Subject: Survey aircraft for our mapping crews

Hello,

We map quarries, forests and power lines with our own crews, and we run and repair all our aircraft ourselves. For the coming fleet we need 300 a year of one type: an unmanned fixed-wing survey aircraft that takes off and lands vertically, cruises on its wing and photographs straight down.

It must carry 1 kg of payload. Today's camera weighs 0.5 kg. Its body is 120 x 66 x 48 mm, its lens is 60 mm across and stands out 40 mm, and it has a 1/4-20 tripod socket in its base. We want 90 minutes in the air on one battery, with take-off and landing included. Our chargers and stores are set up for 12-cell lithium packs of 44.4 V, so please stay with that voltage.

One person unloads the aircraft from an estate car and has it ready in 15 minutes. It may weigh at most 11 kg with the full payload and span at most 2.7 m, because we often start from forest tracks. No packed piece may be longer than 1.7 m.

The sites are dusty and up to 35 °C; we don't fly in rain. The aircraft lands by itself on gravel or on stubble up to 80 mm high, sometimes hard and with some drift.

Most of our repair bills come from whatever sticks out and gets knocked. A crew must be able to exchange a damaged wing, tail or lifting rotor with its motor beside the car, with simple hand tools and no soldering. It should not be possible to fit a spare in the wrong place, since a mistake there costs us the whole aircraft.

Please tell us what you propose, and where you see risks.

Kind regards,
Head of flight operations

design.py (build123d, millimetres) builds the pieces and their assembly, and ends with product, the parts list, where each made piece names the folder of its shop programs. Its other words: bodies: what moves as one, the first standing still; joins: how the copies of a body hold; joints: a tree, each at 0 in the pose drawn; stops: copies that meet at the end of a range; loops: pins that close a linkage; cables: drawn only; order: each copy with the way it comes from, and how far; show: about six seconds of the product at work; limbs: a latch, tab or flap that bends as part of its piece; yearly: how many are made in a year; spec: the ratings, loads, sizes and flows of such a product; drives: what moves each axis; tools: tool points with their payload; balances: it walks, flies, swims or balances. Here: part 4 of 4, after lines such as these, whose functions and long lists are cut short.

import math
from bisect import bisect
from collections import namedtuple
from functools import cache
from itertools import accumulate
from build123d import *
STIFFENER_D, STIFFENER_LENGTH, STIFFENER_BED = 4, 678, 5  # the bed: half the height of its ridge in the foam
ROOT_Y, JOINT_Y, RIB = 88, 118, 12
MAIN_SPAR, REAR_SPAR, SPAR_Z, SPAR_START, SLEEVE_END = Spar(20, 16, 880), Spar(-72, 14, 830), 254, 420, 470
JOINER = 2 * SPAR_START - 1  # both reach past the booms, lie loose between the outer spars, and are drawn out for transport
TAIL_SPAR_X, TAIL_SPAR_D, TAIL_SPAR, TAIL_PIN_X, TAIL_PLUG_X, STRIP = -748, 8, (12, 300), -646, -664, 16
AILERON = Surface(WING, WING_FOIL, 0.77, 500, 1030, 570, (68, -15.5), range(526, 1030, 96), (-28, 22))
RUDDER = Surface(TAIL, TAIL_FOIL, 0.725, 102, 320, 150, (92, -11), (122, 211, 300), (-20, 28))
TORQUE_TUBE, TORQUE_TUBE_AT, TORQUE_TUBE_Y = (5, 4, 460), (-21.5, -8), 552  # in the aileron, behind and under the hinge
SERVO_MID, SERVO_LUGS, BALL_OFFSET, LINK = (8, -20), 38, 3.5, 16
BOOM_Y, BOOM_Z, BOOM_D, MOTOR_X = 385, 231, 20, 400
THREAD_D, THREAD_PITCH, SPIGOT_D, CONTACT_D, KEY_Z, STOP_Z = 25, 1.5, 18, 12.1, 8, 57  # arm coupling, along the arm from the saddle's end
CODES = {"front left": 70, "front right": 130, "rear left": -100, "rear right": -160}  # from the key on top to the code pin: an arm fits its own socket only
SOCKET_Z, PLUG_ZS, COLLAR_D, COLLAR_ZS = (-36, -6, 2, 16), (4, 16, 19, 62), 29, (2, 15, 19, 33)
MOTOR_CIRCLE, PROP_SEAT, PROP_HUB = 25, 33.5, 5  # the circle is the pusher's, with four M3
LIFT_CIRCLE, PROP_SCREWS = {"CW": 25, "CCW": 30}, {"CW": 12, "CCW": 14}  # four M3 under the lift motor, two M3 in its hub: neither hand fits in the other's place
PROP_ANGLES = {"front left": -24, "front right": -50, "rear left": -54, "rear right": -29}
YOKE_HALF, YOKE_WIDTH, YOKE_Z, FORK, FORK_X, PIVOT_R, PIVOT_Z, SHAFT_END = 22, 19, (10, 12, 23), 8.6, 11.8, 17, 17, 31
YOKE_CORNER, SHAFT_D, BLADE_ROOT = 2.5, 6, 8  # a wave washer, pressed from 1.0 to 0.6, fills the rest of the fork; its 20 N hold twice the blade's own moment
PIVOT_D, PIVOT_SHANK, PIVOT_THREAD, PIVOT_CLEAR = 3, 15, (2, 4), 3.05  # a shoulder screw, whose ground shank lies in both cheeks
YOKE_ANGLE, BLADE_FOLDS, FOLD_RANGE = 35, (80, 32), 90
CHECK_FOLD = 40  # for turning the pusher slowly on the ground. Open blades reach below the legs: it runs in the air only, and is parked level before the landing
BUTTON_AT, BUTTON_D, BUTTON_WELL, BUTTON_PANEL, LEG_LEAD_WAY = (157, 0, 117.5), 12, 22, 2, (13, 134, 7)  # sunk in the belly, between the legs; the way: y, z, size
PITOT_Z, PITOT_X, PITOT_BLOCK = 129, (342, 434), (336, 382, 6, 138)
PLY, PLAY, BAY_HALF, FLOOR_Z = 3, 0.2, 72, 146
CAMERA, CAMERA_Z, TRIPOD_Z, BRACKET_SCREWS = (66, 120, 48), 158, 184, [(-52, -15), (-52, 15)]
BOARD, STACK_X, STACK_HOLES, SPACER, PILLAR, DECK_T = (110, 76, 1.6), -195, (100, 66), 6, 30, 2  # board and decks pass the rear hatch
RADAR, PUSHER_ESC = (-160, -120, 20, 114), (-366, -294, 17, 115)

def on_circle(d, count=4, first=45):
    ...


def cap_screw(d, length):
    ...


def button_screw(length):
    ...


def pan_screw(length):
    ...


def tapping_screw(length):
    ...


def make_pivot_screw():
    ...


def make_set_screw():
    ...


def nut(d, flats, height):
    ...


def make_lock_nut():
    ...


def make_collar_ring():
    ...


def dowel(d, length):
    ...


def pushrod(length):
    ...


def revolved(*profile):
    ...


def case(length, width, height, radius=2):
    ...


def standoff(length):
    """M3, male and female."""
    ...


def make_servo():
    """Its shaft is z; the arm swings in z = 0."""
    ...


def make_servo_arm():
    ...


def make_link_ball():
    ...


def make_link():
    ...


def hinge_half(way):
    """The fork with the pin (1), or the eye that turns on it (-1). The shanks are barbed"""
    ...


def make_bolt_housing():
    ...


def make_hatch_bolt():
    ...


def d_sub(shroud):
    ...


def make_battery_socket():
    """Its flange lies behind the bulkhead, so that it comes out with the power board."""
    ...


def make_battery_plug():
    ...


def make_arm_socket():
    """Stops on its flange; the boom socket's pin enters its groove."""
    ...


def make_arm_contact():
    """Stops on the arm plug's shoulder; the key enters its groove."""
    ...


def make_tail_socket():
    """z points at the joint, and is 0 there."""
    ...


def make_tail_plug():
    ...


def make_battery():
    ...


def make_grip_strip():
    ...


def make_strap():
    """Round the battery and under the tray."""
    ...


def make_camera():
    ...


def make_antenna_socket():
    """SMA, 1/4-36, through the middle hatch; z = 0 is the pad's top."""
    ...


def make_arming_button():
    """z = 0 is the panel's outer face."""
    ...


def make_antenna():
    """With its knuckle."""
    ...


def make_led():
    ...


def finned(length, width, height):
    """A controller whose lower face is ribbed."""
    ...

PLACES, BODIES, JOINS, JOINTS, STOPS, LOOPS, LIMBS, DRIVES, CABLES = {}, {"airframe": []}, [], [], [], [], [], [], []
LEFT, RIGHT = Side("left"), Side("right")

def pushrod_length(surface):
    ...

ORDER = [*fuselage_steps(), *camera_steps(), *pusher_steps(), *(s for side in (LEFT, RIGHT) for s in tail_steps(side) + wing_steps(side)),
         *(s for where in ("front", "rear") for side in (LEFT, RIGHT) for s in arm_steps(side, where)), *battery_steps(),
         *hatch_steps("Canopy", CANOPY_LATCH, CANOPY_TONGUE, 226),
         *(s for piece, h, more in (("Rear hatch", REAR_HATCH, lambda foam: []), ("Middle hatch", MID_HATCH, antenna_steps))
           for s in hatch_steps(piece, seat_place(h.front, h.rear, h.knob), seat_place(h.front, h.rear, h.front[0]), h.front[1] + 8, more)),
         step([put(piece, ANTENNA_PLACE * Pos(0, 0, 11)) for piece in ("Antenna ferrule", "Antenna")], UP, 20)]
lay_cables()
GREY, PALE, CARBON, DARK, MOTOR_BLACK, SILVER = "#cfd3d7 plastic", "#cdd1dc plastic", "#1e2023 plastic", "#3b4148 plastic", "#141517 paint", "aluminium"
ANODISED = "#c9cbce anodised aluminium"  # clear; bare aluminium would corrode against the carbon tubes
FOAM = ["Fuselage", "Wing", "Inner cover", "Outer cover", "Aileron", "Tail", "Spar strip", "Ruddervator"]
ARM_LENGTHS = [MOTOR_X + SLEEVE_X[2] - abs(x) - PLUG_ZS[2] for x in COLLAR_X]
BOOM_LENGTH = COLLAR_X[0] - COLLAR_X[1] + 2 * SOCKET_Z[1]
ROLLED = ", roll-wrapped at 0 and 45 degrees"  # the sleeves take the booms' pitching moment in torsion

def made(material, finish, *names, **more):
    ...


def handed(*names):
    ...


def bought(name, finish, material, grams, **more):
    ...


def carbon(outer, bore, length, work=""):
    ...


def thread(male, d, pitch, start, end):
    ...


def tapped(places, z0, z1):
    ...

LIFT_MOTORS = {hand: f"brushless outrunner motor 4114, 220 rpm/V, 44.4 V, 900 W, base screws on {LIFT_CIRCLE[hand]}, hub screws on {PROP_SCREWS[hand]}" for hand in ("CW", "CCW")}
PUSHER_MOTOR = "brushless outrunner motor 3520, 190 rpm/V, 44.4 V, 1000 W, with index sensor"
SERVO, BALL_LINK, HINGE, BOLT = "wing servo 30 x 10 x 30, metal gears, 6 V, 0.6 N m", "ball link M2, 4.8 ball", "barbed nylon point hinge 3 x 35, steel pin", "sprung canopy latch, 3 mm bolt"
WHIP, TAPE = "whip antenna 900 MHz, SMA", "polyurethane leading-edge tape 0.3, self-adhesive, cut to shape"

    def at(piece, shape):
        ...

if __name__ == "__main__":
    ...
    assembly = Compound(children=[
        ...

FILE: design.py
        *at("Pusher controller", finned(PUSHER_ESC[1] - PUSHER_ESC[0], 2 * PUSHER_ESC[2], 18)),  # Pusher controller
        *at("Servo", make_servo()),  # Servo
        *at("Servo arm", make_servo_arm()),  # Servo arm
        *at("Link", make_link()),  # Link
        *at("Link ball", make_link_ball()),  # Link ball
        *at("Aileron pushrod", pushrod(pushrod_length(AILERON))),  # Aileron pushrod
        *at("Ruddervator pushrod", pushrod(pushrod_length(RUDDER))),  # Ruddervator pushrod
        *at("Hinge leaf", hinge_half(1)),  # Hinge leaf
        *at("Hinge flap", hinge_half(-1)),  # Hinge flap
        *at("Bolt housing", make_bolt_housing()),  # Bolt housing
        *at("Hatch bolt", make_hatch_bolt()),  # Hatch bolt
        *at("Battery", make_battery()),  # Battery
        *at("Battery plug", make_battery_plug()),  # Battery plug
        *at("Battery socket", make_battery_socket()),  # Battery socket
        *at("Strap", make_strap()),  # Strap
        *at("Grip strip", make_grip_strip()),  # Grip strip
        *at("Wing socket", d_sub(False)),  # Wing socket
        *at("Wing plug", d_sub(True)),  # Wing plug
        *at("Arm socket", make_arm_socket()),  # Arm socket
        *at("Arm contact", make_arm_contact()),  # Arm contact
        *at("Tail socket", make_tail_socket()),  # Tail socket
        *at("Tail plug", make_tail_plug()),  # Tail plug
        *at("Autopilot", case(82, 44, 16, 4)),  # Autopilot
        *at("Damper", case(12, 12, 5, 1)),  # Damper
        *at("Radio", case(30, 52, 12)),  # Radio
        *at("Survey receiver", case(30, 54, 13)),  # Survey receiver
        *at("Compass", revolved((0, 0), (25, 0), (25, 13), (23, 15), (0, 15))),  # Compass
        *at("Landing radar", case(RADAR[1] - RADAR[0], 2 * RADAR[2], FLOOR_Z - RADAR[3], 3)),  # Landing radar
        *at("Airspeed sensor", case(24, 18, 7)),  # Airspeed sensor
        *at("Servo regulator", case(50, 14, 18)),  # Servo regulator
        *at("Pitot tube", revolved((1, 0), (2, 0), (2, PITOT_X[1] - PITOT_X[0] - 3), (1, PITOT_X[1] - PITOT_X[0]), (0.6, PITOT_X[1] - PITOT_X[0]), (0.6, 0.5))),  # Pitot tube
        *at("Camera", make_camera()),  # Camera
        *at("Camera screw", revolved((0, -7), (3.175, -7), (3.175, 0), (8, 0), (8, 4), (0, 4))),  # Camera screw
        *at("Antenna", make_antenna()),  # Antenna
        *at("Antenna ferrule", revolved((3.175, 0), (5.5, 0), (5.5, 10), (0, 10), (0, 7), (3.175, 7))),  # Antenna ferrule
        *at("Antenna socket", make_antenna_socket()),  # Antenna socket
        *at("Antenna nut", nut(6.35, 8, 2)),  # Antenna nut
        *at("Arming button", make_arming_button()),  # Arming button
        *at("Button nut", nut(BUTTON_D, 14, 2)),  # Button nut
        *at("Red light", make_led()),  # Red light
        *at("Green light", make_led()),  # Green light
        *at("Tee nut", revolved((1.5, -3), (2.25, -3), (2.25, 0), (6.5, 0), (6.5, 1), (1.5, 1))),  # Tee nut
        *at("Spacer", standoff(SPACER)),  # Spacer
        *at("Pillar", standoff(PILLAR)),  # Pillar
        *at("Tapping screw", tapping_screw(6.5)),  # Tapping screw
        *at("Long tapping screw", tapping_screw(9.5)),  # Long tapping screw
        *at("Cap screw", cap_screw(3, 10)),  # Cap screw
        *at("Long cap screw", cap_screw(3, 12)),  # Long cap screw
        *at("Pivot screw", make_pivot_screw()),  # Pivot screw
        *at("Wave washer", revolved((1.6, 0), (3.5, 0), (3.5, FORK - BLADE_ROOT), (1.6, FORK - BLADE_ROOT))),  # Wave washer
        *at("Clamp screw", cap_screw(2.5, 10)),  # Clamp screw
        *at("Lock nut", make_lock_nut()),  # Lock nut
        *at("Collar ring", make_collar_ring()),  # Collar ring
        *at("Button screw", button_screw(8)),  # Button screw
        *at("Deck screw", button_screw(6)),  # Deck screw
        *at("Washer", revolved((1.6, 0), (3.5, 0), (3.5, 0.5), (1.6, 0.5))),  # Washer
        *at("Link screw", pan_screw(10)),  # Link screw
        *at("Stop screw", pan_screw(4)),  # Stop screw
        *at("Set screw", make_set_screw()),  # Set screw
        *at("Nut", nut(3, 5.5, 2.4)),  # Nut
        *at("Link nut", nut(2, 4, 1.6)),  # Link nut
        *at("Shaft nut", nut(6, 10, 3)),  # Shaft nut
        *at("Insert", revolved((1.5, -4), (2, -4), (2, 0), (1.5, 0))),  # Insert
        *at("Key pin", dowel(3, 6)),  # Key pin
        *at("Code pin", dowel(3, 5)),  # Code pin
        *at("Socket pin", dowel(3, 8)),  # Socket pin
        *at("Mount pin", dowel(2, 22)),  # Mount pin
    ])

product = {
    "name": "VTOL fixed-wing survey drone",
    "yearly": 300,
    "pieces": {
        **made("foam", GREY, *handed(*FOAM), "Canopy", "Middle hatch", "Rear hatch", "Belly cover"),  # EPO bead foam, which is lighter than the foam listed
        **made("ASA", PALE, "Tail cone"),
        **made("PA12", PALE, *handed("Root rib", "Wing rib", "Tail root", "Tail rib"), "Nose inlet", "Horn", "Foot"),
        **made("PA12", GREY, *handed("Saddle"), "Leg block", "Skid block", "Pitot holder", "Controller tray", "Board lid", "Servo frame"),
        **made("PA12", "#9a9ea6 plastic", "Latch", "Spinner"),
        **made("resin", "#f2707e plastic", "Lens left"),
        **made("resin", "#62eba8 plastic", "Lens right"),
        **made("PA6-GF30", CARBON, "Front leg", "Rear leg"),
        **made("plywood", "plywood", "Side frame", "Front bulkhead", "Rear bulkhead", "Aft bulkhead", "Bay floor", "Shelf", "Deck", "Compass shelf", "Camera plate", "Hatch tab", "Antenna pad"),
        **made("PC", "black plastic", "Battery tray"),
        **made("aluminium 6061-T6", SILVER, "Hub plate", "Firewall"),
        **made("aluminium 6063-T6", SILVER, "Heat plate"),
        **made("aluminium 6061-T6", ANODISED, "Motor mount CW", "Motor mount CCW", "Front clamp", "Rear clamp", "Clamp cap", "Arm plug", "Spar plate"),
        **made("aluminium 6061-T6", ANODISED, *(f"Boom socket {station}" for station in CODES), threads=[thread(True, THREAD_D, THREAD_PITCH, (0, 0, SOCKET_Z[3]), (0, 0, 0))]),
        **made("aluminium 6061-T6", "#6b6a70 anodised aluminium", "Collar", threads=[thread(False, THREAD_D, THREAD_PITCH, (0, 0, COLLAR_ZS[0]), (0, 0, COLLAR_ZS[1]))]),
        **made("aluminium 7075-T6", ANODISED, "Yoke"),
        **made("aluminium 5052-H32", SILVER, "Camera bracket"),
        **made("FR4", "green", "Power board", "Terminal board"),
        **{f"{name} {piece}": tube_of for name, spar in (("Main", MAIN_SPAR), ("Rear", REAR_SPAR)) for piece, tube_of in (
            ("joiner", carbon(spar.d - 2, spar.d - 6, JOINER)), ("sleeve", carbon(spar.d, spar.d - 1.9, SLEEVE_END - JOINT_Y, ROLLED)), ("spar", carbon(spar.d - 2, spar.d - 4, spar.end - SPAR_START)))},
        "Boom": carbon(BOOM_D, BOOM_D - 2, BOOM_LENGTH, ", slotted and drilled to order"),
        "Front arm": carbon(BOOM_D, BOOM_D - 2, ARM_LENGTHS[0], ", drilled to order"),
        "Rear arm": carbon(BOOM_D, BOOM_D - 2, ARM_LENGTHS[1], ", drilled to order"),
        "Tail spar": carbon(TAIL_SPAR_D, TAIL_SPAR_D - 2, TAIL_SPAR[1] - TAIL_SPAR[0] - 1),
        "Torque tube": carbon(*TORQUE_TUBE),
        "Tail pin": carbon(4, 0, 22),
        "Stiffener": carbon(STIFFENER_D, 0, STIFFENER_LENGTH),
        **{name: bought(TAPE + f", {name.lower()}", DARK, "TPU", grams, flexible=True) for stem, grams in (("Inner guard", 6), ("Outer guard", 19), ("Tail guard", 4)) for name in handed(stem)},
        **{f"Lift stator {hand}": bought(motor, MOTOR_BLACK, "aluminium", 28, threads=tapped(on_circle(LIFT_CIRCLE[hand]), 0, 5.5)) for hand, motor in LIFT_MOTORS.items()},
        **{f"Lift winding {hand}": bought(motor, "copper", "copper", 102) for hand, motor in LIFT_MOTORS.items()},

        **{f"Lift rotor {hand}": bought(motor, MOTOR_BLACK, "aluminium", 60, threads=tapped(on_circle(PROP_SCREWS[hand], 2, 0), PROP_SEAT, PROP_SEAT - 6.5))
           for hand, motor in LIFT_MOTORS.items()},
        "Propeller CW": bought(f"carbon propeller 16 x 5.4, clockwise, hub screws on {PROP_SCREWS['CW']}", DARK, "carbon fibre", 27),
        "Propeller CCW": bought(f"carbon propeller 16 x 5.4, counter-clockwise, hub screws on {PROP_SCREWS['CCW']}", DARK, "carbon fibre", 27),
        "Pusher stator": bought(PUSHER_MOTOR, MOTOR_BLACK, "aluminium", 125, threads=tapped(on_circle(MOTOR_CIRCLE), 0, -6.5)),
        "Pusher rotor": bought(PUSHER_MOTOR, MOTOR_BLACK, "steel", 80,
                               threads=[thread(True, 6, 1, (0, 0, SHAFT_END), (0, 0, YOKE_Z[2])), *tapped([(0, 0)], SHAFT_END, SHAFT_END - 7)]),
        "Pusher blade": bought("folding carbon propeller blade 16 x 10, 8 mm root", "#33383c plastic", "carbon fibre", 14),
        "Lift controller": bought("brushless motor controller 6-14S 60 V 40 A, 80 V surge, XT60 and MR60 sockets", "black anodised aluminium", "aluminium", 48),
        "Supply plug": bought("XT60 plug 60 A", "yellow plastic", "PA6", 3.5),
        "Phase plug": bought("MR60 three-pole plug 60 A", "yellow plastic", "PA6", 4.5),
        "Pusher controller": bought("brushless motor controller 6-14S 60 V 60 A, 80 V surge, with propeller parking, finned case", "black anodised aluminium", "aluminium", 62),
        "Servo": bought(SERVO, "black plastic", "aluminium", 24),
        "Servo arm": bought(SERVO, "white plastic", "PA6", 2),
        "Link": bought(BALL_LINK, "black plastic", "PA6", 0.4, threads=[thread(False, 2, 0.4, (LINK, 0, 0), (LINK - 9, 0, 0))]),
        "Link ball": bought(BALL_LINK, "brass", "brass", 0.3),
        "Aileron pushrod": {"bought": f"ROD M2x{pushrod_length(AILERON)}"},
        "Ruddervator pushrod": {"bought": f"ROD M2x{pushrod_length(RUDDER)}"},
        "Hinge leaf": bought(HINGE, GREY, "PA6", 0.3),
        "Hinge flap": bought(HINGE, GREY, "PA6", 0.3),
        "Bolt housing": bought(BOLT, "black plastic", "PA6", 3),
        "Hatch bolt": bought(BOLT, "#2b3342 plastic", "steel", 3),
        "Battery": bought("lithium polymer battery pack 12S 44.4 V 14 Ah 10 C, with fuse, protection and thermistor", "#30343a plastic", "lithium polymer", 2800),
        "Battery plug": bought("QS8 anti-spark battery plug 150 A", "black plastic", "PA6", 22),
        "Battery socket": bought("QS8 panel socket 150 A", "black plastic", "PA6", 22),
        "Strap": bought("hook-and-loop battery strap 20 x 400", "black fabric", "fabric", 8, flexible=True),
        "Grip strip": bought("silicone anti-slip strip 195 x 12 x 1, self-adhesive", "black rubber", "silicone", 3),
        "Wing socket": bought("D-sub 9W4 socket, 4 x 40 A and 5 signal contacts", "steel", "steel", 19),
        "Wing plug": bought("D-sub 9W4 plug, 4 x 40 A and 5 signal contacts", "steel", "steel", 19),
        "Arm socket": bought("round three-pole motor socket 12 mm, 30 A, with flange and keyway", "yellow plastic", "PA6", 3),
        "Arm contact": bought("round three-pole motor plug 12 mm, 30 A, with keyway", "yellow plastic", "PA6", 3),
        "Tail socket": bought("three-pole blind-mate socket 3 A, with fixing lug", "black plastic", "PA6", 1),
        "Tail plug": bought("three-pole blind-mate plug 3 A, 5 mm pins", "black plastic", "PA6", 1),
        "Autopilot": bought("autopilot with inertial sensors and barometer, 5 V 3 W, back-up supply and fused outlets", "#d9702b plastic", "ABS", 73),
        "Damper": bought("gel damping pad 12 x 12 x 5, self-adhesive", "#3f6fb5 rubber", "silicone", 1),
        "Radio": bought("telemetry and control radio 900 MHz, 5 V 4 W", SILVER, "aluminium", 24),
        "Survey receiver": bought("RTK and PPK satellite receiver, 5 V 1 W", "black anodised aluminium", "aluminium", 28),
        "Compass": bought("satellite antenna with compass, 5 V 0.3 W", "black plastic", "ABS", 35),
        "Landing radar": bought("radar altimeter 24 GHz, 5 V 1 W", "black plastic", "ABS", 45),
        "Airspeed sensor": bought("differential pressure sensor, 5 V", "black plastic", "ABS", 5),
        "Servo regulator": bought("switching regulator 80 V to 6 V 10 A", "#2456a6 anodised aluminium", "aluminium", 30),
        "Pitot tube": bought("pitot-static tube 4 x 92", "#77746c stainless steel", "stainless steel", 5),
        "Camera": bought("mapping camera 42 MP with 35 mm lens, 5 V 3 W", "black plastic", "aluminium", 500,
                         threads=[thread(False, 6.35, 1.27, (-CAMERA[0] / 2, 0, TRIPOD_Z - CAMERA_Z), (7 - CAMERA[0] / 2, 0, TRIPOD_Z - CAMERA_Z))]),
        "Camera screw": bought("knurled camera screw 1/4-20 x 7", "stainless steel", "stainless steel", 7, threads=[thread(True, 6.35, 1.27, (0, 0, 0), (0, 0, -7))]),
        "Antenna": bought(WHIP, "#17191b plastic", "TPE", 18),
        "Antenna ferrule": bought(WHIP, "nickel", "brass", 4, threads=[thread(False, 6.35, 0.706, (0, 0, 0), (0, 0, 7))]),
        "Antenna socket": bought("SMA bulkhead socket, long thread", "brass", "brass", 4, threads=[thread(True, 6.35, 0.706, (0, 0, 18), (0, 0, -2))]),
        "Antenna nut": bought("SMA nut 1/4-36", "brass", "brass", 0.5, threads=[thread(False, 6.35, 0.706, (0, 0, 0), (0, 0, 2))]),
        "Arming button": bought("sealed push button switch 12 mm, momentary, 5 V", "stainless steel", "stainless steel", 7, threads=[thread(True, BUTTON_D, 0.75, (0, 0, 0), (0, 0, -11))]),
        "Button nut": bought("panel nut M12 x 0.75", "nickel", "brass", 1, threads=[thread(False, BUTTON_D, 0.75, (0, 0, 0), (0, 0, 2))]),
        "Pivot screw": bought("shoulder screw 3 x 15, M2 x 4, hardened and ground", "blackened steel", "steel", 1.2,
                              threads=[thread(True, PIVOT_THREAD[0], 0.4, (0, 0, -PIVOT_SHANK), (0, 0, -PIVOT_SHANK - PIVOT_THREAD[1]))]),
        "Wave washer": bought("light wave spring washer 3.2 x 7, 1.0 free, 50 N/mm", "stainless steel", "stainless steel", 0.05, flexible=True),  # drawn flat, at its fitted height
        "Red light": {"bought": "LED 3", "finish": "red plastic"},
        "Green light": {"bought": "LED 3", "finish": "green plastic"},
        "Tee nut": bought("pronged tee nut M3", "zinc steel", "steel", 1.2, threads=tapped([(0, 0)], 1, -3)),
        **{name: bought(f"aluminium standoff M3 x {length}, male and female", SILVER, "aluminium", grams, threads=[thread(True, 3, 0.5, (0, 0, 0), (0, 0, -6)), *tapped([(0, 0)], length, length - 5)])
           for name, length, grams in (("Spacer", SPACER, 0.4), ("Pillar", PILLAR, 1.8))},
        **{name: {"bought": standard} for name, standard in {
            "Tapping screw": "TAPPING 2.2x6.5", "Long tapping screw": "TAPPING 2.2x9.5", "Cap screw": "ISO4762 M3x10", "Long cap screw": "ISO4762 M3x12",
            "Clamp screw": "ISO4762 M2.5x10", "Lock nut": "ISO10511 M3", "Collar ring": "ORING 20x1.5",
            "Button screw": "ISO7380 M3x8", "Deck screw": "ISO7380 M3x6", "Washer": "ISO7089 M3", "Link screw": "ISO7045 M2x10", "Stop screw": "ISO7045 M2x4",
            "Set screw": "ISO4026 M3x4", "Nut": "ISO4032 M3", "Link nut": "ISO4032 M2", "Shaft nut": "ISO4035 M6", "Insert": "INSERT M3x4", "Key pin": "ISO2338 3x6",
            "Code pin": "ISO2338 3x5", "Socket pin": "ISO2338 3x8", "Mount pin": "ISO2338 2x22"}.items()},
    },
    "bodies": BODIES,
    # Spar plates, ribs, sleeves and clamps are bonded in one jig, so that every wing fits every fuselage. Every screw that goes into metal, and every plain nut, gets threadlocker.
    # The four screws in the leg block's inserts are the exception: they bear on polycarbonate, and are locked with epoxy, at 0.25 N m.
    "joins": JOINS,
    "joints": JOINTS,
    "stops": STOPS,
    "loops": LOOPS,
    "limbs": LIMBS,
    "drives": DRIVES,
    "cables": CABLES,  # phase, signal and lamp cables have several cores in one sleeve, and end without their small plugs
    "order": ORDER,
    "tools": [{"on": "Camera plate-1", "at": [0, 0, FLOOR_Z], "payload_kg": 1}],  # the camera drawn is half of it
    "balances": True,
    "show": [
        {"move": {"aileron left": 22, "aileron right": -28, "ruddervator left": 28, "ruddervator right": -20,
                  **{f"pusher blade {k + 1}": CHECK_FOLD - fold for k, fold in enumerate(BLADE_FOLDS)}}, "seconds": 0.7},
        {"move": {"aileron left": -28, "aileron right": 22, "ruddervator left": -20, "ruddervator right": 28}, "seconds": 0.9},
        {"move": {"aileron left": 0, "aileron right": 0, "ruddervator left": 0, "ruddervator right": 0}, "seconds": 0.5},
        {"move": {f"{name} rotor": 1440 for name in PROP_ANGLES}, "seconds": 1.8, "steady": True},
        {"move": {**{f"{name} rotor": 3240 for name in PROP_ANGLES}, "pusher": 720 - YOKE_ANGLE, "ruddervator left": 15, "ruddervator right": 15}, "seconds": 2.25, "steady": True},
    ],
    "spec": {"grams": 9000, "size": [None, 2400, None], "volts": 44.4},
}
